Hello,

We assemble lithium packs from cylindrical cells and need a floor-standing spot welding machine, with its own bench, for joining nickel strip to the cell ends. Our operators use small hand-held welders today, and weld strength varies from person to person. We expect to take 300 machines a year for our own plants and our contract assemblers.

The strip is 0.1 to 0.15 mm thick. Only one end of the cell can be reached, so both contacts must land on the same side, 4 to 5.5 mm apart, adjustable. Each needs a contact force that can be set from 30 to 45 N. The two forces must stay within 10% of each other when the heights under them differ by 1 mm. No weld may fire until both contacts are pressing. Operators need both hands for the pack.

Cells stand 50 to 130 mm tall, in packs up to 250 x 250 mm and 30 kg. Every cell must be reachable. We weld 25 points a minute through a shift.

The machine must fit in 900 mm width, 700 mm depth and 1,500 mm height, so that supervisors can see over it. The work surface should be 750 to 950 mm high. Two people with a trolley move it, so keep it under 80 kg.

It stands in a dry indoor workshop. Each place has a 220 V, 50 Hz, 16 A single-phase socket, whose voltage wanders by 10%, and an 8 mm air hose at 4 to 5.5 bar. Bare metal that carries weld current must stay below 10 V.

We understand that you have sheet metal, welding, machining and electrical assembly in house, and suppliers for castings, mouldings, extrusions, coil winding, coatings and circuit boards.

Regards,
Production Engineering

## Design

**What the weld asks for**

Both contacts land on one side, so current goes down one needle, through strip and cell cap, and up the other. I plan for up to 3,000 A at about 5.5 V, in two short pulses of three half waves each, 60 ms in all. That current is my starting figure for 0.15 mm nickel, and weld trials must confirm it.

A capacitor bank could supply it. At full output a weld takes up to 5.5 V x 3,000 A x 0.06 s = 990 J. A bank that sags from 8 to 5.5 V would need about 59 F, a charger, and transistors that break 3,000 A. A transformer switched on its mains side needs only a thyristor pair at 75 A, so I take that. The price is a 75 A pulse on a 16 A socket. A D-curve breaker passes it, but the supply will dip.

The core is EI 150 with a 50 mm tongue and a 90 mm stack. With 160 turns at 242 V, the peak flux density is 242 / (4.44 x 50 x 160 x 0.0045) = 1.51 T, which electrical steel carries. That holds only if the outer half waves of each pulse get half the volt-seconds of the middle one; a full first half wave would drive the flux from zero to twice that. Four secondary turns give 220 x 4 / 160 = 5.5 V, and 6.1 V on high mains. The secondary is 63 x 1.5 mm copper strip. An aramid barrier parts it from the primary with 10 mm of creepage, and one side of the weld circuit is earthed.

**Where the transformer goes**

Under the worktop it would be low and stable. But the weld leads would then run round the worktop's rear edge, about 0.7 m each. In 50 mm² copper, 1.4 m loses 0.0175 x 1.4 / 50 x 3,000 = 1.5 V of the 5.5. With the transformer behind the head, the leads are 288 and 272 mm long and lose 0.6 V. A cabinet beside the table would take its width out of the 900 mm.

So a cabinet 800 wide and 260 high stands on two side channels over the back of the bench. Its underside is 200 mm above the worktop, and the space below it is open to the rear. A 130 mm pack slides under it, and the top ends at 1,300 mm.

The bench is welded 40 x 40 x 1.5 mm tube, with the work surface at 840 mm. About 10 m of tube weighs 18 kg; a 3 mm wall would add some 16 kg and use up the mass margin. One cross rail runs under the needles. The worktop is 10 mm phenolic laminate, because live cells stand on it. On the steel apron in front of it only the powder coat would insulate them, so a 3 mm strip of the same laminate, flush with the worktop, covers the apron to the front edge.

**Pressing two needles alike**

A foot linkage would leave the force to the operator, which is the present complaint. Air is on hand. One cylinder per needle would give independent forces, but would need two regulators, and seal friction is large against 30 N. I use one cylinder to drive a ram, and a spring above each needle to set its force.

Each spring has 1.4 N/mm and is compressed 11 mm as assembled. With the tips set 8 mm above the cell, the 25 mm stroke leaves 17 mm of follow-up: (11 + 17) x 1.4 = 39 N. A knurled cap on an M20 x 1 thread goes 8 mm down, or up until the spring is slack. That gives 24 to 50 N at an 8 mm gap, and 28 to 55 N at 5 mm. A height difference of 1 mm changes the force by 1.4 N.

The needles can lift 26 mm, 1 mm more than the stroke, so if the tips start clear of the cell, the cylinder never bears on it directly. The most a spring can press is (11 + 8 + 25) x 1.4 = 62 N.

At full compression the two springs need 123 N, and the spring that holds the ram up without air needs 52 N. A 25 mm bore gives 491 x 0.4 = 196 N at 4 bar. A 20 mm bore gives 126 N and would stall, even with the ram's weight helping.

The ram runs on a size 15 ball rail. Cylinder and needles are 102 mm apart front to back, so the block carries 123 x 0.102 = 12.5 N·m; I choose the long block. Each needle hangs from a hardened 10 mm rod in two bronze bushes, with a 4 mm pin against turning. When a needle has lifted 5 mm, a flag on its rod darkens an optical sensor. The controller waits for both sensors, then for a set squeeze time, then fires.

Letting go of the pedal stops nothing if the controller fails. So an emergency stop sits above the power button, in line with it, and cuts the control supply: the contactor drops, and the valve's spring returns it, which sends the ram up. When the power comes back, the controller ignores the pedal until it has been let go.

**Reaching every cell**

A lifting table would have to raise the 30 kg pack, so I move the head, which weighs about 5 kg. Its slotted slide is clamped to the front panel by two M8 levers. About 4 N·m on a lever gives 4 / (0.2 x 0.008) = 2,500 N. At a friction of 0.15, the pair holds 750 N against 123 N from the needles. Wave washers keep some friction while the levers are open. A balance spring must carry the head, which could otherwise drop on a hand. Its force over the 148 mm that the head can travel in all, and its way past levers and panel, are to be worked out.

The slots allow 80 mm of travel; for the rest, the levers go into any of three pairs of nuts. The raised tips then stand anywhere from 2 to 150 mm above the worktop.

The needles are 3 mm CuCr1Zr rod with the tip milled off centre by 0.75 mm. Turning them in their brass holders sets the spacing from 3.5 to 6.5 mm. The holders are 2 mm apart and insulated from their rods by glass-epoxy bushes and washers.

**Making 300 a year**

That volume doesn't carry moulds or dies. The cabinet is laser-cut and folded steel. The rear cover goes on the turret punch, whose tool also raises the louvres. The main pieces of head and ram are milled from aluminium plate and bar, so flat faces, through holes and few set-ups guide their shapes. The ram body's bush seats are reamed in line. Rods, barrels and caps are turned. The bezel is milled from ABS and the slide guide from acetal.

I buy the cylinder, ball rail, bushes, levers, valve, regulator, filter, switchgear, thyristor module, fan, sensors and pedal.

**Putting it together**

Bench and cabinet are welded and coated, then bolted together through the worktop. The laminate strip is glued to the coated apron. The secondary is brazed to its terminal bars, wound on a mandrel, slipped over the barrier and wedged; the coil is varnished and the core bolted round it. The transformer and the equipment plates go in from behind, and the panel from the front. The head gets its tubes and weld leads while its housing is open, then hangs on its levers. The leads are bolted to the transformer from the open back, and the rear cover closes it.

**Check against the brief**

- Size: met. 803 wide over the side skirts, 633 deep from apron to drain hose, 1,300 high, or 1,342 with the head at its highest.
- Mass: 60 to 70 kg estimated, without a larger transformer; to be weighed with it, as the limit is 80 kg. From 70 kg, the transformer, thicker leads, ring guard and balance spring must add less than 10 kg together, so their mass must be worked out before they are settled.
- Work surface: met, 840 mm.
- Cells of 50 to 130 mm: met. With a 5 mm gap the head takes 145 mm.
- Packs of 250 x 250 mm: met. For the rear row, a pack would overhang the front edge by about 90 mm, so the operating instructions have it turned half round for its rear rows. The needles stand 158 mm behind that edge and half a pack takes 125 mm, so nothing then overhangs. The pack still reaches over the apron, where the laminate strip insulates it.
- 30 kg: met. The laminate bends 1 to 1.5 mm between rails.
- Force of 30 to 45 N: met at a gap of 8 mm. Each needle moves with about 0.5 kg of rod, holder and bar, which adds some 5 N to its spring; at a gap of 5 mm the least force is then about 33 N. Each further millimetre of gap costs 1.4 N, so the head must be set with care.
- Forces within 10%: the springs differ by 1.4 N, under 5% of 30 N. Bush friction and the stiffness of the leads add to that, and leads of 120 mm² are stiffer still; to be tested with them.
- Spacing of 4 to 5.5 mm: met.
- No weld until both press: met by the two sensors as long as they work. A dead light source or a broken lead can also read as dark, so the controller must see both sensors clear before each stroke, or not fire; that check is still to be written. The squeeze time must also cover the ram's remaining travel, up to 0.08 s.
- Both hands free: met, by the pedal.
- 25 welds a minute: missed at 3,000 A; at lower currents to be tested. The stroke takes 0.25 s of each 2.4 s. The leads carry 200 A continuously at 4 A/mm², which allows about 1,270 A for 60 ms at that rate. Full 3,000 A pulses can't be kept up. They heat like a steady 3,000 x √(0.06 / 2.4) = 474 A, which needs leads of 120 mm², with bars and transformer worked out to match. The 3 mm needles would carry 474 / 7.07 = 67 A/mm², so their heat must be worked out too. Whether leads that thick still bend inside the head, over its whole travel, is to be checked. The thermostat sits on the transformer and doesn't feel the leads, so their temperature must be measured. A second thermostat, on the leads, must stop the welding. It belongs on the middle of a lead, as the bars cool the ends, so it is chosen and placed with the new leads.
- Strip of 0.1 to 0.15 mm: to be tested by peeling welds.
- Mains varying by 10%: the controller measures the mains and corrects its firing, but it can only take voltage away. At 198 V the transformer gives 198 x 4 / 160 = 4.95 V, so 3,000 A is missed there. If the trials confirm that current, the new transformer needs a ratio of about 36 : 1. That gives 5.5 V at 198 V and 6.7 V at 242 V, but draws 83 A; its core is to be worked out for it, and the correction tested.
- 16 A socket: the steady current is 5 to 6 A, or up to 13 A with the thicker leads and new transformer, but a pulse of 75 A, or 83 A with that transformer, may trip the breaker in the building; to be tested. A B16 can trip from 48 A, a C16 from 80 A; which do the sockets have, and could either be changed for a D16?
- Air at 4 to 5.5 bar: met. For 45 N a needle the cylinder needs about 90 + 52 = 142 N of its 196 N at 4 bar. The regulator is set to 5.5 bar at most.
- Bare weld parts below 10 V: met, 6.1 V at most, or 6.7 V with a 36 : 1 transformer.

Three weak spots remain. There is no guard round the needles; only the small gap and the limited force protect fingers. A ring guard must meet the pack before the needles and block them if a finger holds it up; its travel, and how it blocks them, are to be worked out. With the cabinet at the back, a pull of roughly 100 N at its top may lift the front legs, so the lower side rails have holes for M8 floor anchors. Two anchors come with each machine and are fitted before use. And changing the nut pair means unscrewing both levers, one after the other, which takes time.

**Fingers and hot leads**

The model that follows doesn't have the ring guard, the balance spring, or the thicker leads with their thermostat, bars and transformer yet, and it can't be released without them. Only the leads and what is matched to them wait for the weld trials.

design.py (build123d, millimetres) builds the pieces and their assembly, and ends with product, the parts list, where each made piece names the folder of its shop programs. Its other words: bodies: what moves as one, the first standing still; joins: how the copies of a body hold; joints: a tree, each at 0 in the pose drawn; stops: copies that meet at the end of a range; springs: their two ends; cables: drawn only; order: each copy with the way it comes from, and how far; show: about six seconds of the product at work; carries: the load of its use; yearly: how many are made in a year; spec: the ratings, loads, sizes and flows of such a product; drives: what moves each axis; tools: tool points with their payload; harnesses: wires and cables with their ends, holds and runs, cut to length. Part 1 of 5:

FILE: design.py
"""Pneumatic twin-needle battery spot welder on its own bench: 220 V, 12 kW in pulses, up to 3000 A from 5.5 V, 15 to 60 N a needle."""

from math import cos, radians, sin, tan

from build123d import *


UP, DOWN, FRONT, BACK, LEFT, RIGHT = (0, 0, 1), (0, 0, -1), (0, -1, 0), (0, 1, 0), (-1, 0, 0), (1, 0, 0)
SIDES = (-1, 1)  # left, right

# ---------------------------------------------------------------- bench (y from the face of the front legs)
WIDTH, DEPTH, WORK_Z = 800, 600, 840
SHEET = 1.5  # every bend has an inner radius of one thickness
TUBE, TUBE_R = 40, 3
TUBE_WALL = 1.5
LOOSE_M5, LOOSE_M6, WORKTOP_HOLE = 6, 7, 8  # wide clearance holes, for screws into welded frames
VENT_D = 4  # lets the air out of tubes that are welded shut
ANCHOR_HOLE, ANCHOR_Y = 11, 65  # for floor anchors M8 behind the front legs
FOOT_T = 2  # plates that close the legs and the top rails
WORKTOP_Y, WORKTOP_GAP = 78, 0.5
WORKTOP_T = 10
FRAME_Z = WORK_Z - WORKTOP_T
LEG_X, LEG_L = (WIDTH - TUBE) / 2, FRAME_Z - TUBE - FOOT_T
REAR_LEG_Y = DEPTH - TUBE / 2
LOW_RAIL_Z, TOP_RAIL_Z = FOOT_T + TUBE / 2, FRAME_Z - TUBE / 2
CROSS_RAIL_L, SIDE_RAIL_L, TOP_RAIL_L = WIDTH - 2 * TUBE, DEPTH - 2 * TUBE, DEPTH - FOOT_T
LOW_CROSS_YS = (225, REAR_LEG_Y)
TOP_CROSS_YS = (WORKTOP_Y + TUBE / 2, 190, REAR_LEG_Y)  # the middle one lies under the needles
APRON_Y, APRON_KNEE_Z, APRON_Z, APRON_SLOPE = -10, 790, 774, 30
APRON_EDGE_Y = APRON_Y + (WORK_Z - APRON_KNEE_Z) * tan(radians(APRON_SLOPE))
APRON_STRIP_T = 2 * SHEET  # laminate on the apron, flush with the worktop; it ends where the apron's front bend begins
APRON_LIP, APRON_NOTCH = 25, TUBE + 5  # its rear lip laps the first cross rail, and is notched over the side rails
SIDE_RAIL_ZS = (LOW_RAIL_Z, APRON_Z - TUBE / 2)
WORKTOP_SCREW_Y = 96

# ---------------------------------------------------------------- cabinet (heights from its underside)
PANEL_Y, CABINET_Z, CABINET_H = 350, 1040, 260
PANEL_T, PANEL_R = 2, 2
SHELL_Y = PANEL_Y + PANEL_T
SHELL_D, SHELL_MID_Y = DEPTH - SHELL_Y, (DEPTH + SHELL_Y) / 2
UPRIGHT_FLANGE, UPRIGHT_FOOT_W, UPRIGHT_FOOT_T = 25, 42, 4
UPRIGHT_Z = WORK_Z + UPRIGHT_FOOT_T
UPRIGHT_BOLT_PITCH = 168
UPRIGHT_BOLT_YS = [SHELL_MID_Y + side * UPRIGHT_BOLT_PITCH / 2 for side in SIDES]
LIP_H, LIP_L = 22, WIDTH - 2 * UPRIGHT_FLANGE - 1  # folded edges of floor and roof
FLANGE_SCREW_X, FLANGE_SCREW_HS = (WIDTH - UPRIGHT_FLANGE) / 2, (22, 236)
LIP_SCREW_X, LIP_SCREW_H = 95, 11
PANEL_SCREWS = [(side * FLANGE_SCREW_X, h) for side in SIDES for h in FLANGE_SCREW_HS] + [(side * LIP_SCREW_X, LIP_SCREW_H) for side in SIDES]
COVER_SCREWS = PANEL_SCREWS + [(side * LIP_SCREW_X, CABINET_H - LIP_SCREW_H) for side in SIDES]
FLOOR_Z = CABINET_Z + SHEET
MAINS_GLAND, PEDAL_GLAND = (-264, 548), (-292, 426)  # the pedal's gland, which lies within the operator's reach, has its cap inside
MAINS_GLAND_THREAD, PEDAL_GLAND_THREAD, GLAND_PLAY = 20, 12, 0.5  # EN 60423
EARTH_STUDS = [(-275, 500), (-275, 482)]  # on the floor; the supply's earth has the first to itself
PANEL_STUD, COVER_STUD = (-195, 50), (-215, 222)  # earthing points: x and height
WELD_STUD_L, WELD_STUD_FLANGE = 12, (5.5, 0.8)  # M4, ISO 13918
LOUVRE_L, LOUVRE_W, LOUVRE_H, LOUVRE_PITCH, LOUVRE_ROWS, LOUVRE_XS = 70, 12, 5, 22, 7, (-270, 0, 110)
GRILLE_D, GRILLE_SLOT, GRILLE_PITCH = 76, 5, 8
GRILLE_ROWS = [(k * GRILLE_PITCH, round((GRILLE_D**2 - (2 * k * GRILLE_PITCH) ** 2) ** 0.5)) for k in range(-4, 5)]  # height, length
INLET_HOLE, BREAKER_WINDOW = 20, (38, 47)
FAN_X, FAN_H, FAN_SIZE, FAN_T, FAN_PITCH = 265, 100, 80, 25, 71.5
FAN_TABS, FAN_TAB_PITCH = (FAN_SIZE / 2, -20, FAN_T - 6), 6
FAN_SCREWS = [(FAN_X + i * FAN_PITCH / 2, FAN_H + j * FAN_PITCH / 2) for i in SIDES for j in SIDES]

# ---------------------------------------------------------------- front panel
POCKET_X, POCKET_MID_H, POCKET_W, POCKET_H, POCKET_D = -257, 134, 70, 112, 45
GAUGE_H, GAUGE_D, GAUGE_DIAL_Z, GAUGE_SWEEP = 158, 43, 26, 270
GAUGE_SOCKET_L, GAUGE_SOCKET_TAIL, GAUGE_SOCKET_THREAD, NECK_PLAY = 10, 18, 12, 0.5
REGULATOR_H, REGULATOR_NECK, KNOB_D = 110, 30, 28
KNOB_TURNS = 8
AIR_UNIT, REGULATOR_PORT_Z = 40, -26  # body width of regulator and filter
BUTTON_AT = (326, 121)
STOP_AT, STOP_CAP_D, STOP_LABEL = (326, 190), 40, (31, 60, 0.5)  # emergency stop; its label: bore, across, thick
BUTTON_L, BUTTON_TRAVEL, BUTTON_HOLE, BUTTON_NOTCH = 38, 3, 22.5, (3.2, 13)  # IEC 60947-5-1, 22 hole with its notch
TUBE_EXITS = [(-96, 157), (-96, 132)]
GROMMET_HOLE = 9
CLAMP_X, CLAMP_HS = 50, (40, 100, 160)  # the levers go into any of three pairs of nuts
LEVER_L, LEVER_DROOP, LEVER_SWING = 63, 10, 75
STIFFENER_W, STIFFENER_D, STIFFENER_L = 24, 14, 210
ROOF_STUDS = [(side * CLAMP_X, CABINET_H - LIP_SCREW_H) for side in SIDES]  # tie the panel to the roof against the head's weight
THROAT_W, THROAT_H, THROAT_MID_H, THROAT_WALL, THROAT_R = 56, 114, 91, 4, 8  # way of the weld leads
GUIDE_W, GUIDE_H, GUIDE_T, GUIDE_RIB_L, GUIDE_RIB_MID_H, GUIDE_RIB_T = 75, 130, 4, 40, 107, 5
GUIDE_R, GUIDE_WINDOW_R, GUIDE_PLAY = 3, 6, 0.4
GUIDE_STUDS = [(i * 33, THROAT_MID_H + j * 58) for i in SIDES for j in SIDES]

# ---------------------------------------------------------------- weld controller (from the middle of its bezel)
CONTROLLER_AT = (177, 120)
BEZEL_W, BEZEL_H, BEZEL_T, BEZEL_R, BEZEL_CHAMFER = 92, 140, 7, 3, 1
OVERLAY_W, OVERLAY_H, OVERLAY_T, OVERLAY_R = 86, 94, 0.5, 2
DISPLAY_W, DISPLAY_H, DISPLAY_PITCH, DISPLAY_V, DISPLAY_WINDOW = 25, 19, 28, 31, (22, 18, 1)
WHEELS, WHEEL_PITCH, WHEEL_D, WHEEL_W, WHEEL_AXIS, WHEEL_STEP = 7, 11, 18, 6, 4, 36
WHEEL_BORE = 5
WHEEL_US = [(k - WHEELS // 2) * WHEEL_PITCH for k in range(WHEELS)]
BANK_W, BANK_H, BANK_R, BANK_V, BANK_FACE = 82, 24, 2, -1, 9
LAMP_AT, LAMP_D, KEY_AT, KEY_D, KEY_TRAVEL = (14, -19), 3, (31, -38), 15, 0.5
BEZEL_PLAY, OVERLAY_PLAY = 0.3, 0.5  # all round what lies in the bezel, and what passes through the overlay
BANK_WINDOW = (BANK_W + 2 * OVERLAY_PLAY, BANK_H + 2 * OVERLAY_PLAY, BANK_R + OVERLAY_PLAY)
OVERLAY_SEAT = (OVERLAY_W + 2 * BEZEL_PLAY, OVERLAY_H + 2 * BEZEL_PLAY, OVERLAY_R + BEZEL_PLAY)
DISPLAY_HOLE, LAMP_HOLE, KEY_HOLE, INSERT_HOLE_L = (55, 21, 2.2), 5, 16, 5
CONTROLLER_CUTOUT = (86, 100, 2)
SPACERS, SPACER_L = [(i * 38, j * 62) for i in SIDES for j in SIDES], 8
BOARD_T, BOARD_R, BOARD_HOLE, CONTROL_BOARD = 1.6, 2, 3.2, (120, 150)
BOARD_FACE = -PANEL_T - SPACER_L
LINK_NETS = ("+5V", "GND", "VALVE", "COOL", "FIRE", "MAINS", "ZERO", "SHORTED", "CONTACTOR")  # between the two boards
SENSOR_NETS = ("+5V", "LEFT_NEEDLE", "GND", "+5V", "RIGHT_NEEDLE", "GND")

# ---------------------------------------------------------------- head (heights from the underside of housing and ram)
HEAD_Z = 994
SLIDE_W, SLIDE_H, SLIDE_MID_H, SLIDE_T = 120, 302, 127, 6
SLOT_W, SLOTS = 11, [(80, 168), (176, 270)]
SLIDE_WINDOWS, SLIDE_WINDOW_R = [(7, 53), (63, 259)], 6  # to the lug bolts, and for the leads
STUD_H = CABINET_Z + CLAMP_HS[0] - HEAD_Z
HEIGHT_RANGE = [STUD_H + 4 - SLOTS[0][1], STUD_H - 4 - SLOTS[0][0]]
SLIDE_Y = PANEL_Y - SLIDE_T
HOUSING_W, HOUSING_H = 80, 273
HOUSING_Y = 245
FRONT_PLATE_T, CHEEK_T, TOP_PLATE_T, REBATE_LIP = 12, 6, 10, 2
ROOM_W, ROOM_Y, CHEEK_Y = HOUSING_W - 2 * CHEEK_T, HOUSING_Y + FRONT_PLATE_T, HOUSING_Y + REBATE_LIP
CHEEK_X = (HOUSING_W - CHEEK_T) / 2
CHEEK_SCREW_HS, SLIDE_SCREW_HS = (15, 95, 180, 255), (20, 100, 172, 250)
TOP_SCREW_YS, TOP_SCREW_H = (279, 328), HOUSING_H - TOP_PLATE_T / 2
CHEEK_SCREWS = [((CHEEK_Y + ROOM_Y) / 2, h) for h in CHEEK_SCREW_HS] + [(y, TOP_SCREW_H) for y in TOP_SCREW_YS]
TUBE_ENTRIES = [(266, 134), (281, 127)]
STROKE = 25
RAIL_W, RAIL_H, RAIL_L, RAIL_SEAT, RAIL_SCREW_HS = 15, 10, 110, 1, (15, 55, 95)  # mini rail 15
HOUSING_THREAD_L, ARM_THREAD_L, SEAT_PLAY = 7.5, 10, 0.1  # depths of blind threads; play of a part in its milled seat
BLOCK_W, BLOCK_L, BLOCK_TOP, BLOCK_PITCH, BLOCK_MID_H = 32, 59, 16, 25, 79  # mini block 15, long
BLOCK_SCREWS = [(i * BLOCK_PITCH / 2, BLOCK_MID_H + j * BLOCK_PITCH / 2) for i in SIDES for j in SIDES]
RAIL_Y = HOUSING_Y + RAIL_SEAT
CARRIAGE_W, CARRIAGE_T, CARRIAGE_FROM, CARRIAGE_TO = 44, 8, 22, 184
GUARD_W, GUARD_FROM, GUARD_TO = 58, 111, 189
GUARD_NOTCH_W, GUARD_NOTCH_H, GUARD_NOTCH_R, GUARD_SCREW_HS = 26, 47, 3, (166, 178)
CARRIAGE_Y = RAIL_Y - BLOCK_TOP - CARRIAGE_T
CYLINDER_X, CYLINDER_Y = 13, 279  # off centre, so that its ports lie over the two tubes
CYLINDER_BORE, CYLINDER_SIZE, CYLINDER_L, CYLINDER_PITCH, CYLINDER_PORTS = 25, 40, 56, 28, (10, 47)
CYLINDER_SCREWS = [(i * CYLINDER_PITCH / 2, j * CYLINDER_PITCH / 2) for i in SIDES for j in SIDES]
CYLINDER_TOP = HOUSING_H - TOP_PLATE_T
THROTTLE_HOLES = [(CYLINDER_Y, CYLINDER_TOP - z) for z in CYLINDER_PORTS]  # in the left cheek, to the screws of the speed controls
ARM_W, ARM_T, ARM_TOP, ARM_END_Y, ARM_SCREW_XS = 26, 16, 159, 291, (6, 16)
ARM_H = ARM_TOP - ARM_T / 2
ARM_SLOT_X, ARM_SLOT_W, ARM_SLOT_PLAY, ARM_SLOT_R = 8, 40, 3, 4.5
COUNTERBORE = {3: (6, 3.5), 4: (8, 4.5)}  # for socket screws: across, deep
PISTON_TOP, PISTON_T, ROD_THREAD = 10, 12, (62, 79)  # below the cylinder's rear face
FLOAT_L = 33  # floating joint
RETURN_Y, RETURN_COILS, RETURN_FREE, RETURN_L, RETURN_RECESS = 266, 20, 110, 70, 1.5  # 0.8 N/mm; its 31 N keep the ram up without air
RETURN_FOOT = ARM_TOP - ARM_T + RETURN_RECESS - RETURN_L
POST_L, POST_COLLAR, POST_THREAD_L = RETURN_L - STROKE - 3, 3, 12
SHELF_W, SHELF_D, SHELF_DROP, SHELF_SCREW_DROP, SHELF_SCREW_PITCH = 24, 18, 21, 15, 12
SHELF_H = RETURN_FOOT - POST_COLLAR
SHELF_SCREWS = [(CYLINDER_X + side * SHELF_SCREW_PITCH / 2, SHELF_H - SHELF_SCREW_DROP) for side in SIDES]
WIRE_HOLE_D, WIRE_HOLE_Y, WIRE_HOLE_AT, ARM_TIE_Y = 6, 14, (-7, 151), 253  # way of the sensor leads

# ---------------------------------------------------------------- ram (y from the plane of the guide rods)
RAM_W, RAM_H, ROD_X, ROD_D = 60, 110, 16, 10
RAM_FRONT, RAM_WALL_Y, RAM_SEAT_Y, RAM_BACK = -26, 18, 26, 28
ROD_Y = CARRIAGE_Y - RAM_SEAT_Y
BAY_FROM, BAY_TO, RAM_SCREW_HS = 22, 82, (32, 69)  # room for flags and sensors
COVER_SCREW_HS, SIDE_COVER_T = (38, 96), 5
COVER_BACK, COVER_SCREW_Y, COVER_GAP = 47, 23, 0.3
BUSH_D, BUSH_L, RUNNING_PLAY = 14, 16, 0.04
FOLLOW_UP = STROKE + 1  # a needle lifts further than the ram descends, so the work never bears more than the springs' force
FIRING_LIFT = 5  # where a needle fires the weld
ROD_SHOULDER = -20
RAM_FOOT = ROD_SHOULDER + FOLLOW_UP  # the body's underside; the holders rise to it behind the covers
RING_D, RING_T = 30, 7
BARREL_D, BARREL_H, BARREL_FOOT = 28, 37, RAM_H + 2 * RING_T
BARREL_THREAD, BARREL_SPIGOT, BARREL_BORE, BARREL_FLOOR = 22, 22, 17, 2.5  # M22 x 1
FINE_PITCH, RELIEF_W, RELIEF_OUT, RELIEF_IN = 1, 2, 1.6, 0.4  # thread reliefs to DIN 76: width; under a male and over a female thread
LEAD_CHAMFER, KNOB_CHAMFER, RING_CHAMFER = 0.7, 1, 0.8  # at the start of a thread; on barrel and cap; on a lock ring
BARREL_SOCKET_L, BARREL_SOCKET_DEPTH = BARREL_SPIGOT - 2 * RING_T + 1.5, RAM_H - BAY_TO - BUSH_L  # in the ram: thread, bore
CAP_D, CAP_H, CAP_FOOT = 22, 27, BARREL_FOOT + BARREL_H
CAP_THREAD, CAP_SHANK, CAP_BORE, CAP_ROOF, CAP_DOWN = 20, 23, 16, 4, 8  # M20 x 1
CAP_UP = CAP_SHANK - CAP_DOWN + FINE_PITCH  # off its thread; the spring is slack before that
BARREL_MOUTH = CAP_D + 0.5
SPRING_D, SPRING_WIRE, SPRING_COILS, SPRING_FREE, SPRING_L = 15, 1.4, 11, 71, 60  # 1.4 N/mm
SPRING_FOOT = CAP_FOOT + CAP_H - CAP_ROOF - SPRING_L
SEAT_T, SEAT_H, SEAT_PILOT = 3, 7, SPRING_D - 2 * SPRING_WIRE - 0.6
SPRING_POCKET = SPRING_D + 0.5
ROD_TIP_D, ROD_TIP_L, ROD_END_D, ROD_THREAD_L, ROD_CHAMFER, ROD_ROOT_R = 6, 6, 7, 11, 0.5, 0.6
CLIP_GROOVE_D, CLIP_GROOVE_W, CLIP_T = 8, 1.05, 1  # DIN 6799, size 8
ROD_TOP = SPRING_FOOT - SEAT_T
FLAG_FOOT, FLAG_W, FLAG_T, FLAG_R, SENSOR_H, SENSOR_PITCH, SENSOR_EAR = BAY_FROM + CLIP_T, 16, 7, 1, 60, 19, 3
FLAG_PLAY, FLAG_SCREW_H, FLAG_SCREW_L = 0.15, FLAG_FOOT + FLAG_T / 2, 6  # the play is that of its heel on the bay's wall
VANE_T, VANE_L, VANE_H, VANE_Y = 2, 6, SENSOR_H - FIRING_LIFT - FLAG_FOOT, 10
ROD_FLATS, SCREW_FLAT_L, SPANNER_FLAT_L, SPANNER_FLAT_H = 8, 4, 5, ROD_SHOULDER + 4  # flats for the flag's screw and for a spanner
SENSOR_W, SENSOR_LEAD_X = 6.3, 5
SENSOR_SCREW_XS = [side * ROD_X + k * SENSOR_PITCH / 2 for side in SIDES for k in SIDES]
PIN_AT, PIN_D, PIN_L = (7, 12), 4, 50
PIN_BUSH_D, PIN_BUSH_L, PIN_BUSH_GLUE, PIN_BUSH_LEAD, PIN_PLAY, PIN_PRESS = 7, 15, 0.06, 0.4, 0.1, 0.02
INSULATOR_D, INSULATOR_L, INSULATOR_FLANGE_D, INSULATOR_FLANGE = 10, 19.8, 16, 1  # a little shorter than the holder is high
INSULATOR_MOUTH, INSULATOR_WASHER_D, INSULATOR_WASHER_BORE, INSULATOR_WASHER = ROD_END_D + 2 * ROD_ROOT_R, 14, 4.2, 2
HOLDER_TOP, HOLDER_H, HOLDER_IN, HOLDER_OUT = ROD_SHOULDER - INSULATOR_FLANGE, 20, 1, 27
HOLDER_FRONT, HOLDER_NECK, HOLDER_BACK, HOLDER_TAIL, HOLDER_NECK_R = -24, 16, 40, 14, 6
HOLDER_MID, ROD_FOOT = HOLDER_TOP - HOLDER_H / 2, HOLDER_TOP - HOLDER_H + 0.5
CLAMP_SCREW_X = 12
SLIT_W, SLIT_END, CLAMP_THREAD_L, BAR_THREAD_L, COVER_THREAD_L = 0.8, 22, 13.5, 9.5, 6
NEEDLE_D, NEEDLE_L, NEEDLE_Y, NEEDLE_X, NEEDLE_LEAN, TIP_H = 3, 50, -19, 2.5, 2, -74
TIP_D, TIP_L, TIP_OFFSET = 1.4, 3, 0.75  # turning the needles sets the tips 3.5 to 6.5 apart
TIP_ANGLE, NEEDLE_CHAMFER = 60, 0.3  # the short cone leads the tip's heat into the shank
TIP_ROOT_R = TIP_D / 2 + TIP_L * tan(radians(TIP_ANGLE / 2))
BAR_T, BAR_W, BAR_CORNER_R = 4, 20, 2  # copper conductors, 80 mm2
BAR_FROM, BAR_SCREW_YS, BAR_RISER_Y = 12, (20, 33), ROOM_Y + 2 - ROD_Y
BAR_SCREW_DROP = RAM_FOOT / 2  # under the holder's middle: a lead bar stays below covers and housing at full lift
LUG_X, LUG_H, LUG_TAB, LUG_TAB_GAP, LUG_T, LUG_L, LUG_AXIS = 14, 22, 24, 6, 3, 40, 6.2
LUG_Y = BAR_RISER_Y + BAR_W + 2 * BAR_T

# ---------------------------------------------------------------- welding transformer, EI 150, 160 : 4 turns
CORE_X, CORE_Y, TONGUE, STACK = 108, 520, 50, 90
LIMB, CORE_L, CORE_W, WINDOW_L = TONGUE / 2, 2.5 * TONGUE, 3 * TONGUE, 1.5 * TONGUE
CORE_BOLT_X, CORE_BOLT_Y = (CORE_L - LIMB) / 2, (CORE_W - LIMB) / 2
CORE_FOOT_L, CORE_FOOT_T, CORE_FOOT_PITCH, STRAP_T = 168, 8, 148, 12
MAINS_VOLTS, LOW_VOLTS, MAINS_HZ, LAMINATION = 220, 18, 50, 0.5
MAINS_AMPS, WELD_AMPS = 6, 200  # steady currents that heat as much as the pulses do
PRIMARY_TURNS, PRIMARY_WIRE, SECONDARY_TURNS, SECONDARY_STRIP = 160, 1.9, 4, (63, 1.5)
FORMER_T, PRIMARY_T, BARRIER_T, SECONDARY_T, FORMER_L, WINDING_L, FORMER_R, FORMER_PLAY = 1.5, 11, 1, 8, 74, 65, 1, 1  # 10 of creepage round the barrier
INNER_BUILD = FORMER_T + PRIMARY_T + BARRIER_T
TERMINAL_BAR_Y, TERMINAL_BAR_END, TERMINAL_BOLT_Z, TERMINAL_LUG_RISE = 14, 30, 1092, 22
SECONDARY_PLAY = 1  # all round the barrier as the secondary goes on; the packing wedges it afterwards
PACKING_T, PACKING_L, PACKING_PLAY, PACKING_LEAD = 6, 86, 0.3, 1.5
PACKING_STEP = TERMINAL_BAR_Y - BAR_W / 2 - PACKING_PLAY
CLEAT_X, CLEAT_W, CLEAT_L = 40, 20, 52
WELD_EARTH_X, WELD_EARTH_AT = 22, (-30, 515)  # the studs that earth the weld circuit: on the left terminal bar, on the floor
PRIMARY_BLOCK, PRIMARY_BLOCK_H, PRIMARY_BLOCK_FOOT, PRIMARY_POLE_Y, PRIMARY_ENTRY_H, PRIMARY_END_Y = 24, 17, 6.5, 7, 8, 20

# ---------------------------------------------------------------- equipment on the floor bearers
BEARER_W, BEARER_H, BEARER_L = 20, 40, WIDTH - 2 * SHEET
BEARER_YS = (CORE_Y - CORE_BOLT_Y, CORE_Y + CORE_BOLT_Y)
DECK_Z = FLOOR_Z + BEARER_H
PLATE_Z, PLATE_BACK, PLATE_R = DECK_Z + SHEET, 595, 3
CORE_Z = DECK_Z + CORE_FOOT_T
PACKING_Z = CORE_Z - FORMER_PLAY - INNER_BUILD - PACKING_T
CLEAT_Z = PACKING_Z - SECONDARY_T
TERMINAL_BAR_ZS = {-1: PACKING_Z, 1: CLEAT_Z - BAR_T}  # the left bar lies inside the secondary's first turn, the right one outside its last
FILTER_X, FILTER_Y, FILTER_Z, FILTER_SCREWS = -348, 564, 1225, [(-13, 12), (13, 12)]
FILTER_BRACKET_T, FILTER_BRACKET_W, FILTER_BRACKET_L, FILTER_BRACKET_H = 2, 38, 150, 165
FILTER_BRACKET_TOE, FILTER_BRACKET_TOP = 125, 56  # what the cut corner leaves of its front and top edges
FILTER_L, DRAIN_AT, DRAIN_HOLE, DRAIN_THREAD, DRAIN_TAIL, DRAIN_TURN = 110, (FILTER_X, 560), 12, 14, 20, -110  # the bowl drains through the floor
DRAIN_MOUNT_Z, LEG_MOUNT_ZS, DRAIN_END_Z = 920, (710, 500, 290), 200  # its hose runs down behind the left rear leg, and ends over a can
MAINS_PLATE_X, MAINS_PLATE_W, MAINS_PLATE_FRONT, MAINS_PLATE_PITCH = -140, 190, 432, 164
POWER_PLATE_X, POWER_PLATE_W, POWER_PLATE_FRONT, POWER_PLATE_PITCH = 286, 172, 386, 148
DECK_SCREW_XS = [FILTER_X] + [x + side * pitch / 2 for x, pitch in ((MAINS_PLATE_X, MAINS_PLATE_PITCH), (CORE_X, CORE_FOOT_PITCH), (POWER_PLATE_X, POWER_PLATE_PITCH)) for side in SIDES]
VALVE_X, VALVE_Y, VALVE_L, VALVE_W, VALVE_T, VALVE_PORT_PITCH = -110, 463, 67, 35, 22, 18
VALVE_SCREWS = [(-28, 12), (28, 12)]
VALVE_COIL_L, VALVE_PLUG_AT, VALVE_PLUG_W, VALVE_PLUG_H, VALVE_GLAND_L = 42, (-61.5, 26), 22, 21, 10
VALVE_LEAD_AT = (VALVE_PLUG_AT[0] - VALVE_PLUG_W / 2 - VALVE_GLAND_L, VALVE_PLUG_AT[1], VALVE_T / 2)
SPOOL_D, SPOOL_STEM, SPOOL_TRAVEL, SPOOL_LAND, SPOOL_LANDS, VALVE_WAY = 8, 4, 6, 3, (-22.5, -6, 12, 28.5), 4  # lands: their middles, at rest
RAIL_BRACKET_Y, RAIL_BRACKET_W, RAIL_BRACKET_H, RAIL_BRACKET_FOOT = 528, 150, 160, 25
DIN_W, DIN_H, DIN_L, DIN_Z, DIN_SCREW_PITCH = 35, 7.5, 144, 1180, 100  # top-hat rail EN 60715
MODULE_W, MODULE_H, TERMINAL_W, TERMINAL_H, EARTH_BLOCK_H = 18, 84, 8, 76, 48
DIN_ENTRY, OUTER_ENTRY = 18, 32  # the wire openings, from the rail
END_STOP_XS, TERMINAL_XS, EARTH_BLOCK_X, BREAKER_X, CONTACTOR_X, FUSE_X = (-201, -79), (-149, -141), -193, -171, -119, -92
SINK_X, SINK_Y, SINK_W, SINK_L, SINK_H, SINK_BASE, SINK_FIN, SINK_FINS, SINK_FOOT = FAN_X, 521, 80, 98, 36, 10, 3, 7, (11, 4)
SINK_SCREWS = [(i * 46, j * 35) for i in SIDES for j in SIDES]
THYRISTOR_X, THYRISTOR_PITCH, THYRISTOR_EAR = SINK_X - 6.5, 80, 6  # its screws end between two fins
THYRISTOR_H, THYRISTOR_TERMINALS, THERMOSTAT_H, THERMOSTAT_STUD = 30, (0, 22), 14, 6
GATE_TABS, GATE_TAB_PITCH, THERMOSTAT_TAB_PITCH = [(side * 6, -27) for side in SIDES], 6, 10
SMALL_TAB, LARGE_TAB, TAB_T, TAB_L = 2.8, 4.8, 0.8, 7  # flat tabs, DIN 46244
SMALL_TRANSFORMER_AT, SMALL_TRANSFORMER_PITCH, SMALL_TRANSFORMER_LEADS = (346, 520), 70, (17, 39)
TRIGGER_BOARD_AT, TRIGGER_BOARD, STANDOFF_L = (POWER_PLATE_X, 428), (132, 80), 10
STANDOFFS = [(i * 61, j * 35) for i in SIDES for j in SIDES]
CEILING_Z, MOUNT_W, MOUNT_H = CABINET_Z + CABINET_H - SHEET, 19, 4.5
ROOF_MOUNTS = [(-20, 555), (45, 555), (125, 555), (205, 555), (310, 535)]  # mains above, signals below
FLOOR_MOUNTS = [(-205, 400), (-75, 400), (60, 400), (165, 400), (45, 376)]
WALL_MOUNTS = [(520, 1120, 0), (520, 1225, -90), (470, 1175, 0)]  # y, z, turn
BEARER_MOUNT_XS, PLATE_MOUNT, FILTER_MOUNT = (-280, -250), (-225, 515), (466, 1192)
CORE_MOUNT, YOKE_MOUNT = (45, 65), (5, 79)  # on the core's front and on its right side

# ---------------------------------------------------------------- on the worktop
PEDAL_AT, PEDAL_W, PEDAL_L, PEDAL_H = (-317, 358), 64, 80, 28
PEDAL_PIVOT, PEDAL_SWING, PEDAL_CORD_Y, PEDAL_CORD_Z = (-28, 11), 4, 50, 8
PLUG_AT, PLUG_TURN, PLUG_H = (-110, 484), 162, 28
MAINS_CORD_D, PEDAL_CORD_D = 10, 4.5  # the mains cord is H05RR-F 3G2.5
TIE_W, TIE_T, HANK_LAYER = 10, 1.2, 9
HANK_H = MAINS_CORD_D + 2 * HANK_LAYER
MAINS_KNOT_AT, PEDAL_KNOT_AT, PEDAL_KNOT_TURN = (-156, 499, WORK_Z + TIE_T + HANK_H / 2), (-303, 420, 975), 205  # where the spare lengths are tied

# ---------------------------------------------------------------- standard parts, by thread diameter
PITCH = {3: 0.5, 4: 0.7, 5: 0.8, 6: 1, 8: 1.25}
CLEARANCE = {3: 3.4, 4: 4.5, 5: 5.5, 6: 6.6, 8: 9}
CAP_HEAD = {3: (5.5, 2.5), 4: (7, 3), 5: (8.5, 4), 6: (10, 5)}  # ISO 4762: across, key
BUTTON_HEAD = {3: (5.7, 1.65), 4: (7.6, 2.2)}  # ISO 7380: across, high
PAN_HEAD = {3: (5.6, 2.4), 4: (8, 3.1), 5: (9.5, 3.7)}  # ISO 7045: across, high
SMALL_KEY = {3: 2, 4: 2.5, 5: 3, 6: 4}  # ISO 7380 and 10642
COUNTERSUNK = 2.24  # ISO 10642: head over thread
NUT = {3: (5.5, 2.4), 4: (7, 3.2), 5: (8, 4.7), 8: (13, 6.8)}  # ISO 4032: flats, high
THIN_NUT = {8: (13, 4), 12: (18, 6)}  # ISO 4035
FLANGE_NUT_H, NUT_FLANGE = 4.6, (10, 1)  # serrated flange nut M4: high; its flange across, thick
WASHER = {4: (4.3, 9, 0.8), 5: (5.3, 10, 1), 8: (8.4, 16, 1.6)}  # ISO 7089: bore, across, thick
LOCK_WASHER = {4: (4.3, 8, 0.8), 5: (5.3, 10, 1), 6: (6.4, 11, 1.2)}  # serrated, DIN 6798 A, as tightened
SPRING_WASHER = (8.4, 18, 2)  # conical, DIN 6796 M8, as tightened
WAVE_WASHER = (8.4, 16, 0.5)  # DIN 137 M8, as tightened; under an open lever it keeps friction enough to carry the head
CLINCH = {4: (5.4, 7.9), 5: (6.4, 8.7)}  # hole, body
RIVET_NUT_D, RIVET_NUT_HEAD, RIVET_NUT_L = 9, 11, 15
STANDOFF_D, INSERT_D = 4.2, 4
EYELET = {4: (8, 12), 5: (10, 14)}  # ring terminals DIN 46234 for 2.5 mm2: across, from the stud to the end of the barrel
EYELET_T, EYELET_BARREL_D, EYELET_BARREL_L, EYELET_AXIS = 0.8, 4, 5, 2.1
M5, G18, G14 = (5, 0.8, 4), (9.73, 0.907, 7), (13.16, 1.337, 9)  # port threads: diameter, pitch, length of the male
PORT_DEPTH = {M5: 5.5, G18: 8.5, G14: 12.5}
AIR_BAR = 5.5  # the highest working pressure
FITTING_L, ELBOW_H, ELBOW_L = 22, {4: 11, 6: 11, 8: 15}, {4: 18, 6: 20, 8: 23}  # by tube size
THROTTLE_L = 29


# ================================================================ placing and common features
RISING, SINKING = (Align.CENTER, Align.CENTER, Align.MIN), (Align.CENTER, Align.CENTER, Align.MAX)
ACROSS = {UP: RIGHT, DOWN: RIGHT, FRONT: RIGHT, BACK: LEFT, RIGHT: BACK, LEFT: FRONT}


def at(x, y, z, way=UP, turn=0):
    """A place whose z axis points along way. On upright faces its y axis points up."""
    return Plane((x, y, z), ACROSS[way], way).location * Rot(0, 0, turn)


def on_panel(x, h, depth=0, way=FRONT, turn=0):
    return at(x, PANEL_Y + depth, CABINET_Z + h, way, turn)


def on_controller(u, v, out=0, way=FRONT):
    return on_panel(CONTROLLER_AT[0] + u, CONTROLLER_AT[1] + v, -out, way)


def on_head(x, y, h, way=UP, turn=0):
    return at(x, y, HEAD_Z + h, way, turn)


def on_ram(x, y, h, way=UP, turn=0):
    return on_head(x, ROD_Y + y, h, way, turn)


def on_core(x, y, z, way=UP):
    return at(CORE_X + x, CORE_Y + y, CORE_Z + z, way)


def on_din_rail(x):
    return at(x, RAIL_BRACKET_Y + DIN_H, DIN_Z, BACK)


def drill(places, d, depth):
    with Locations(*places):
        Cylinder(d / 2, depth, align=SINKING, mode=Mode.SUBTRACT)


def tap_blind(places, d, depth):
    """A thread to that depth, in a hole that goes three pitches further."""
    drill(places, d, depth)
    drill(places, d - PITCH[d], depth + 3 * PITCH[d])


def countersink(places, d, head, depth):
    drill(places, d, depth)
    with Locations(*places):
        Cone(d / 2, head / 2, (head - d) / 2, align=SINKING, mode=Mode.SUBTRACT)


def screw_sink(places, d, depth):
    countersink(places, CLEARANCE[d], COUNTERSUNK * d, depth)


def disc(d, z0, z1, x=0, y=0, mode=Mode.ADD):
    with Locations((x, y, z0)):
        Cylinder(d / 2, z1 - z0, align=RISING, mode=mode)


def slab(w, h, z0, z1, x=0, y=0, mode=Mode.ADD):
    with Locations((x, y, z0)):
        Box(w, h, z1 - z0, align=RISING, mode=mode)


def outline(points, plane=Plane.XZ):
    """A closed outline; on the default plane, the half section (radius, z) of a turned piece."""
    with BuildSketch(plane) as sketch:
        with BuildLine():
            Polyline(*points, close=True)
        make_face()
    return sketch.sketch


def hexagon(flats, z):
    with BuildSketch(Plane.XY.offset(z)) as sketch:
        RegularPolygon(flats / 2, 6, major_radius=False)
    return sketch.sketch


def tube_section(w, h):
    with BuildSketch() as sketch:
        RectangleRounded(w, h, TUBE_R)
        RectangleRounded(w - 2 * TUBE_WALL, h - 2 * TUBE_WALL, TUBE_R - TUBE_WALL, mode=Mode.SUBTRACT)
    return sketch.sketch


def folded(points, t, plane=Plane.XY):
    """The section of a folded sheet. The points run anticlockwise along its outside."""
    outer = [Vector(p) for p in points]
    normals = [Vector(0, 0, 1).cross(b - a).normalized() for a, b in zip(outer, outer[1:])]
    inner = [p + (a + b) * (t / (1 + a.dot(b))) for p, a, b in zip(outer, normals[:1] + normals, normals + normals[-1:])]
    with BuildSketch(plane) as sketch:
        Polygon(*outer, *reversed(inner), align=None)
        for corners, radius in ((outer, 2 * t), (inner, t)):
            fillet([sketch.vertices().sort_by_distance(corner)[0] for corner in corners[1:-1]], radius)
    return sketch.sketch


# ================================================================ bench
def make_leg():
    with BuildPart() as leg:
        extrude(tube_section(TUBE, TUBE), LEG_L)
        drill([at(0, TUBE / 2, LEG_L - TUBE, BACK)], VENT_D, TUBE_WALL)
    return leg.part


def make_end_plate():
    with BuildPart() as plate:
        with BuildSketch():
            RectangleRounded(TUBE, TUBE, TUBE_R)
        extrude(amount=FOOT_T)
    return plate.part


def make_side_rail():
    """Its hole takes a floor anchor in the lower rails, and is the vent of the upper ones."""
    with BuildPart() as rail:
        extrude(tube_section(TUBE, TUBE), SIDE_RAIL_L)
        drill([at(0, TUBE / 2, ANCHOR_Y - TUBE, BACK)], ANCHOR_HOLE, TUBE)
    return rail.part


def make_cross_rail():
    with BuildPart() as rail:
        extrude(tube_section(TUBE, TUBE), CROSS_RAIL_L)
        drill([at(0, -TUBE / 2, CROSS_RAIL_L / 2, FRONT)], VENT_D, TUBE_WALL)
    return rail.part


def make_top_side_rail():
    """Lies on the front leg; its nose is mitred to pass under the apron."""
    with BuildPart() as rail:
        extrude(tube_section(TUBE, TUBE), TOP_RAIL_L)
        split(bisect_by=Plane((0, -TUBE / 2, 0), z_dir=(0, -sin(radians(APRON_SLOPE)), cos(radians(APRON_SLOPE)))))
        countersink([at(0, TUBE / 2, y, BACK) for y in (WORKTOP_SCREW_Y, *UPRIGHT_BOLT_YS)], RIVET_NUT_D, RIVET_NUT_HEAD, TUBE_WALL)
    return rail.part


def apron_line():
    """The apron's outside, from the edge of the worktop to its lower edge, with z from the work surface."""
    edge = APRON_EDGE_Y - APRON_STRIP_T * tan(radians(APRON_SLOPE))
    return [(WORKTOP_Y, -APRON_STRIP_T), (edge, -APRON_STRIP_T), (APRON_Y, APRON_KNEE_Z - WORK_Z), (APRON_Y, APRON_Z - WORK_Z)]


def make_apron():
    with BuildPart() as apron:
        extrude(folded([(WORKTOP_Y, -APRON_LIP), *apron_line(), (0, APRON_Z - WORK_Z)], SHEET, Plane.YZ), WIDTH / 2, both=True)
        with GridLocations(WIDTH - APRON_NOTCH, 0, 2, 1):
            slab(APRON_NOTCH, 2 * SHEET, -APRON_LIP, -WORKTOP_T, y=WORKTOP_Y, mode=Mode.SUBTRACT)
    return apron.part


def make_apron_end():
    with BuildPart() as end:
        with BuildSketch() as sketch:  # runs on as a skirt under the worktop's edge
            Polygon(*apron_line(), (DEPTH, APRON_Z - WORK_Z), (DEPTH, -WORKTOP_T), (WORKTOP_Y, -WORKTOP_T), align=None)
            fillet(sketch.vertices(), 2 * SHEET)
        extrude(amount=SHEET / 2, both=True)
    return end.part


def make_apron_strip():
    """Carries the laminate on to the front edge, as live cells may stand there too."""
    with BuildPart() as strip:
        with BuildSketch():
            Rectangle(WIDTH, WORKTOP_Y - APRON_EDGE_Y, align=(Align.CENTER, Align.MIN))
        extrude(amount=APRON_STRIP_T)
    return strip.part


def make_worktop():
    front = WORKTOP_Y + WORKTOP_GAP
    with BuildPart() as top:
        with BuildSketch():
            Rectangle(WIDTH, DEPTH - front, align=(Align.CENTER, Align.MIN))
        extrude(amount=WORKTOP_T)
        screw_sink([(side * LEG_X, WORKTOP_SCREW_Y - front, WORKTOP_T) for side in SIDES], 6, WORKTOP_T)
        drill([(side * LEG_X, y - front, WORKTOP_T) for side in SIDES for y in UPRIGHT_BOLT_YS], WORKTOP_HOLE, WORKTOP_T)
    return top.part


# ================================================================ cabinet
def make_upright():
    """A channel, open inward, that carries the cabinet and is its side wall."""
    half = SHELL_D / 2
    with BuildPart() as upright:
        extrude(folded([(UPRIGHT_FLANGE, half), (0, half), (0, -half), (UPRIGHT_FLANGE, -half)], SHEET), CABINET_Z + CABINET_H - UPRIGHT_Z, dir=UP)
        drill([at(UPRIGHT_FLANGE / 2, -half, CABINET_Z + h - UPRIGHT_Z, FRONT) for h in FLANGE_SCREW_HS], CLINCH[5][0], SHELL_D)
    return upright.part


def make_upright_foot():
    with BuildPart() as foot:
        with BuildSketch():
            RectangleRounded(UPRIGHT_FOOT_W, SHELL_D, 2 * SHEET, align=(Align.MIN, Align.CENTER))
            with Locations((TUBE / 2, 0)), GridLocations(0, UPRIGHT_BOLT_PITCH, 1, 2):
                Circle(LOOSE_M6 / 2, mode=Mode.SUBTRACT)
        extrude(amount=UPRIGHT_FOOT_T)
    return foot.part


def tray(holes, lip_holes):
    """Floor or roof: a sheet between the uprights, with a lip at front and back."""
    half = SHELL_D / 2
    with BuildPart() as sheet:
        extrude(folded([(-half, LIP_H), (-half, 0), (half, 0), (half, LIP_H)], SHEET, Plane.YZ), LIP_L / 2, both=True)
        with BuildSketch():
            Rectangle(WIDTH - 2 * SHEET, SHELL_D - 5 * SHEET)  # its ends stay clear of the bends
        extrude(amount=SHEET)
        for way, x, d in lip_holes:
            drill([at(side * x, way[1] * half, LIP_SCREW_H, way) for side in SIDES], d, SHEET)
        for (x, y), d in holes:
            drill([(x, y - SHELL_MID_Y, SHEET)], d, SHEET)
    return sheet.part


def make_cabinet_floor():
    passages = [(place, d + GLAND_PLAY) for place, d in ((MAINS_GLAND, MAINS_GLAND_THREAD), (PEDAL_GLAND, PEDAL_GLAND_THREAD), (DRAIN_AT, DRAIN_THREAD))]
    fixings = [(stud, 5) for stud in (*EARTH_STUDS, WELD_EARTH_AT)]
    return tray(passages + fixings, [(way, LIP_SCREW_X, CLINCH[5][0]) for way in (FRONT, BACK)])


def make_cabinet_roof():
    """Drawn upside down, so its front lip is the machine's rear one."""
    return tray([], [(FRONT, LIP_SCREW_X, CLINCH[5][0]), (BACK, CLAMP_X, LOOSE_M6)])


def make_floor_bearer():
    with BuildPart() as bearer:
        extrude(tube_section(BEARER_W, BEARER_H), BEARER_L / 2, both=True)
        countersink([at(0, BEARER_H / 2, x, BACK) for x in DECK_SCREW_XS], RIVET_NUT_D, RIVET_NUT_HEAD, TUBE_WALL)
    return bearer.part


def make_front_panel():
    with BuildPart() as panel:
        with BuildSketch():
            RectangleRounded(WIDTH, CABINET_H, PANEL_R, align=(Align.CENTER, Align.MIN))
            with Locations(*PANEL_SCREWS):
                Circle(LOOSE_M5 / 2, mode=Mode.SUBTRACT)
            with Locations((POCKET_X, POCKET_MID_H)):
                RectangleRounded(POCKET_W, POCKET_H, SHEET, mode=Mode.SUBTRACT)
            with Locations(*TUBE_EXITS):
                Circle(GROMMET_HOLE / 2, mode=Mode.SUBTRACT)
            with Locations(*[(side * CLAMP_X, h) for side in SIDES for h in CLAMP_HS]):
                Circle(CLEARANCE[8] / 2, mode=Mode.SUBTRACT)
            with Locations((0, THROAT_MID_H)):
                RectangleRounded(THROAT_W, THROAT_H, THROAT_R, mode=Mode.SUBTRACT)
            with Locations(*GUIDE_STUDS):
                Circle(3 / 2, mode=Mode.SUBTRACT)
            with Locations(CONTROLLER_AT):
                RectangleRounded(*CONTROLLER_CUTOUT, mode=Mode.SUBTRACT)
                with Locations(*SPACERS):
                    Circle(CLEARANCE[3] / 2, mode=Mode.SUBTRACT)
            with Locations(BUTTON_AT, STOP_AT):
                Circle(BUTTON_HOLE / 2, mode=Mode.SUBTRACT)
                Rectangle(*BUTTON_NOTCH, align=(Align.CENTER, Align.MIN), mode=Mode.SUBTRACT)
        extrude(amount=PANEL_T)
    return panel.part


def make_gauge_pocket():
    """An open box behind the panel; z runs from its back toward the panel."""
    deep = POCKET_D + SHEET - PANEL_T
    with BuildPart() as pocket:
        for plane, across, along in ((Plane.XZ, POCKET_W, POCKET_H), (Plane.YZ, POCKET_H, POCKET_W)):
            half = across / 2 + SHEET
            extrude(folded([(-half, deep), (-half, 0), (half, 0), (half, deep)], SHEET, plane), along / 2 - SHEET, both=True)
        drill([(0, GAUGE_H - POCKET_MID_H, SHEET)], GAUGE_SOCKET_THREAD + NECK_PLAY, SHEET)
        drill([(0, REGULATOR_H - POCKET_MID_H, SHEET)], REGULATOR_NECK + NECK_PLAY, SHEET)
    return pocket.part


def make_panel_stiffener():
    half = STIFFENER_W / 2
    with BuildPart() as channel:
        extrude(folded([(-half, STIFFENER_D), (-half, 0), (half, 0), (half, STIFFENER_D)], SHEET, Plane.XZ), STIFFENER_L / 2, both=True)
        drill([(0, h - CABINET_H / 2, SHEET) for h in CLAMP_HS], CLEARANCE[8], SHEET)
    return channel.part


def louvre_hood():
    """The shape that the louvre tool raises: open at its lower edge, falling to the other three."""
    with BuildPart() as hood:
        extrude(outline([(-LOUVRE_W / 2, 0), (LOUVRE_W / 2, 0), (-LOUVRE_W / 2, LOUVRE_H)], Plane.YZ), LOUVRE_L / 2, both=True)
        half = LOUVRE_L / 2
        extrude(outline([(-half, 0), (half, 0), (half - LOUVRE_H, LOUVRE_H), (LOUVRE_H - half, LOUVRE_H)]), LOUVRE_W, both=True, mode=Mode.INTERSECT)
    return hood.part


def make_rear_cover():
    """Drawn as seen from behind, so its x runs against the machine's."""
    hood = louvre_hood()
    with BuildPart() as cover:
        with BuildSketch():
            Rectangle(WIDTH, CABINET_H, align=(Align.CENTER, Align.MIN))
            with Locations(*COVER_SCREWS):
                Circle(LOOSE_M5 / 2, mode=Mode.SUBTRACT)
            with Locations(*[(-x, h) for x, h in FAN_SCREWS]):
                Circle(CLEARANCE[4] / 2, mode=Mode.SUBTRACT)
            for rise, length in GRILLE_ROWS:
                with Locations((-FAN_X, FAN_H + rise)):
                    SlotOverall(length, GRILLE_SLOT, mode=Mode.SUBTRACT)
            with Locations((-FILTER_X, FILTER_Z - CABINET_Z)):
                Circle(INLET_HOLE / 2, mode=Mode.SUBTRACT)
            with Locations((-BREAKER_X, DIN_Z - CABINET_Z)):
                Rectangle(*BREAKER_WINDOW, mode=Mode.SUBTRACT)
        extrude(amount=SHEET)
        for z, mode in ((SHEET, Mode.ADD), (0, Mode.SUBTRACT)):
            with Locations(*[(-x, CABINET_H / 2, z) for x in LOUVRE_XS]), GridLocations(0, LOUVRE_PITCH, 1, LOUVRE_ROWS):
                add(hood, mode=mode)
    return cover.part


def make_slide_guide():
    """Lines the way of the weld leads through the panel; its two ribs run in the window of the slide."""
    with BuildPart() as guide:
        with BuildSketch():
            RectangleRounded(GUIDE_W, GUIDE_H, GUIDE_R)
        extrude(amount=-GUIDE_T)
        with BuildSketch():
            RectangleRounded(THROAT_W - GUIDE_PLAY, THROAT_H - GUIDE_PLAY, THROAT_R)
        extrude(amount=PANEL_T - GUIDE_PLAY)
        with BuildSketch(), Locations((0, GUIDE_RIB_MID_H - THROAT_MID_H)):
            RectangleRounded(THROAT_W - GUIDE_PLAY, GUIDE_RIB_L, SLIDE_WINDOW_R)
        extrude(amount=PANEL_T + GUIDE_RIB_T)
        with BuildSketch():
            RectangleRounded(THROAT_W - 2 * THROAT_WALL, THROAT_H - 2 * THROAT_WALL, GUIDE_WINDOW_R)
        extrude(amount=PANEL_T + GUIDE_RIB_T, both=True, mode=Mode.SUBTRACT)
        drill([(x, h - THROAT_MID_H, 0) for x, h in GUIDE_STUDS], CLEARANCE[3], GUIDE_T)
    return guide.part


def deck_plate(middle, width, front, pitch, holes):
    """A mounting plate on the two bearers, with its origin midway between its four screws."""
    with BuildPart() as plate:
        with BuildSketch():
            with Locations((0, (front + PLATE_BACK) / 2 - CORE_Y)):
                RectangleRounded(width, PLATE_BACK - front, PLATE_R)
            with GridLocations(pitch, 2 * CORE_BOLT_Y, 2, 2):
                Circle(LOOSE_M6 / 2, mode=Mode.SUBTRACT)
            for d, places in holes:
                with Locations(*[(x - middle, y - CORE_Y) for x, y in places]):
                    Circle(d / 2, mode=Mode.SUBTRACT)
        extrude(amount=SHEET)
    return plate.part


def around(centre, offsets):
    return [(centre[0] + x, centre[1] + y) for x, y in offsets]


VALVE_HOLES = around((VALVE_X, VALVE_Y), VALVE_SCREWS)
SINK_HOLES = around((SINK_X, SINK_Y), SINK_SCREWS)
SMALL_TRANSFORMER_HOLES = around(SMALL_TRANSFORMER_AT, [(0, side * SMALL_TRANSFORMER_PITCH / 2) for side in SIDES])
STANDOFF_HOLES = around(TRIGGER_BOARD_AT, STANDOFFS)


def make_mains_plate():
    return deck_plate(MAINS_PLATE_X, MAINS_PLATE_W, MAINS_PLATE_FRONT, MAINS_PLATE_PITCH, [(CLINCH[4][0], VALVE_HOLES)])

def make_power_plate():
    holes = [(CLINCH[4][0], SINK_HOLES + SMALL_TRANSFORMER_HOLES), (STANDOFF_D, STANDOFF_HOLES)]
    return deck_plate(POWER_PLATE_X, POWER_PLATE_W, POWER_PLATE_FRONT, POWER_PLATE_PITCH, holes)


def make_rail_bracket():
    with BuildPart() as bracket:
        extrude(folded([(-PANEL_T, RAIL_BRACKET_H), (-PANEL_T, 0), (RAIL_BRACKET_FOOT, 0)], PANEL_T, Plane.YZ), RAIL_BRACKET_W / 2, both=True)
        drill([at(side * DIN_SCREW_PITCH / 2, 0, DIN_Z - PLATE_Z, BACK) for side in SIDES], CLINCH[4][0], PANEL_T)
    return bracket.part


def make_filter_bracket():
    t, half, mid = FILTER_BRACKET_T, FILTER_BRACKET_L / 2, FILTER_Y - CORE_Y
    back, top = -AIR_UNIT / 2 - t, FILTER_BRACKET_H
    with BuildPart() as bracket:
        extrude(folded([(back, top), (back, 0), (back + FILTER_BRACKET_W, 0)], t, Plane.XZ), half, both=True)
        extrude(outline([(-half, FILTER_BRACKET_TOE), (half - FILTER_BRACKET_TOP, top), (-half, top)], Plane.YZ), FILTER_BRACKET_W, both=True, mode=Mode.SUBTRACT)
        drill([(0, side * CORE_BOLT_Y, t) for side in SIDES], LOOSE_M6, t)
        drill([(0, DRAIN_AT[1] - CORE_Y, t)], DRAIN_HOLE, t)
        drill([at(back, mid + y, FILTER_Z - DECK_Z + z, LEFT) for y, z in FILTER_SCREWS], CLINCH[4][0], t)
    return bracket.part


def make_heat_sink():
    foot_w, foot_t = SINK_FOOT
    with BuildPart() as sink:
        with BuildSketch(Plane.XZ) as profile:
            with Locations((0, SINK_H - SINK_BASE / 2)):
                Rectangle(SINK_W, SINK_BASE)
            with GridLocations((SINK_W - SINK_FIN) / (SINK_FINS - 1), 0, SINK_FINS, 1):
                Rectangle(SINK_FIN, SINK_H, align=(Align.CENTER, Align.MIN))
            with GridLocations(SINK_W + foot_w, 0, 2, 1):
                Rectangle(foot_w, foot_t, align=(Align.CENTER, Align.MIN))
        extrude(profile.sketch, SINK_L / 2, both=True)
        drill([(x, y, foot_t) for x, y in SINK_SCREWS], CLEARANCE[4], foot_t)
        drill([(THYRISTOR_X - SINK_X, side * THYRISTOR_PITCH / 2, SINK_H) for side in SIDES], 5, SINK_BASE)
    return sink.part
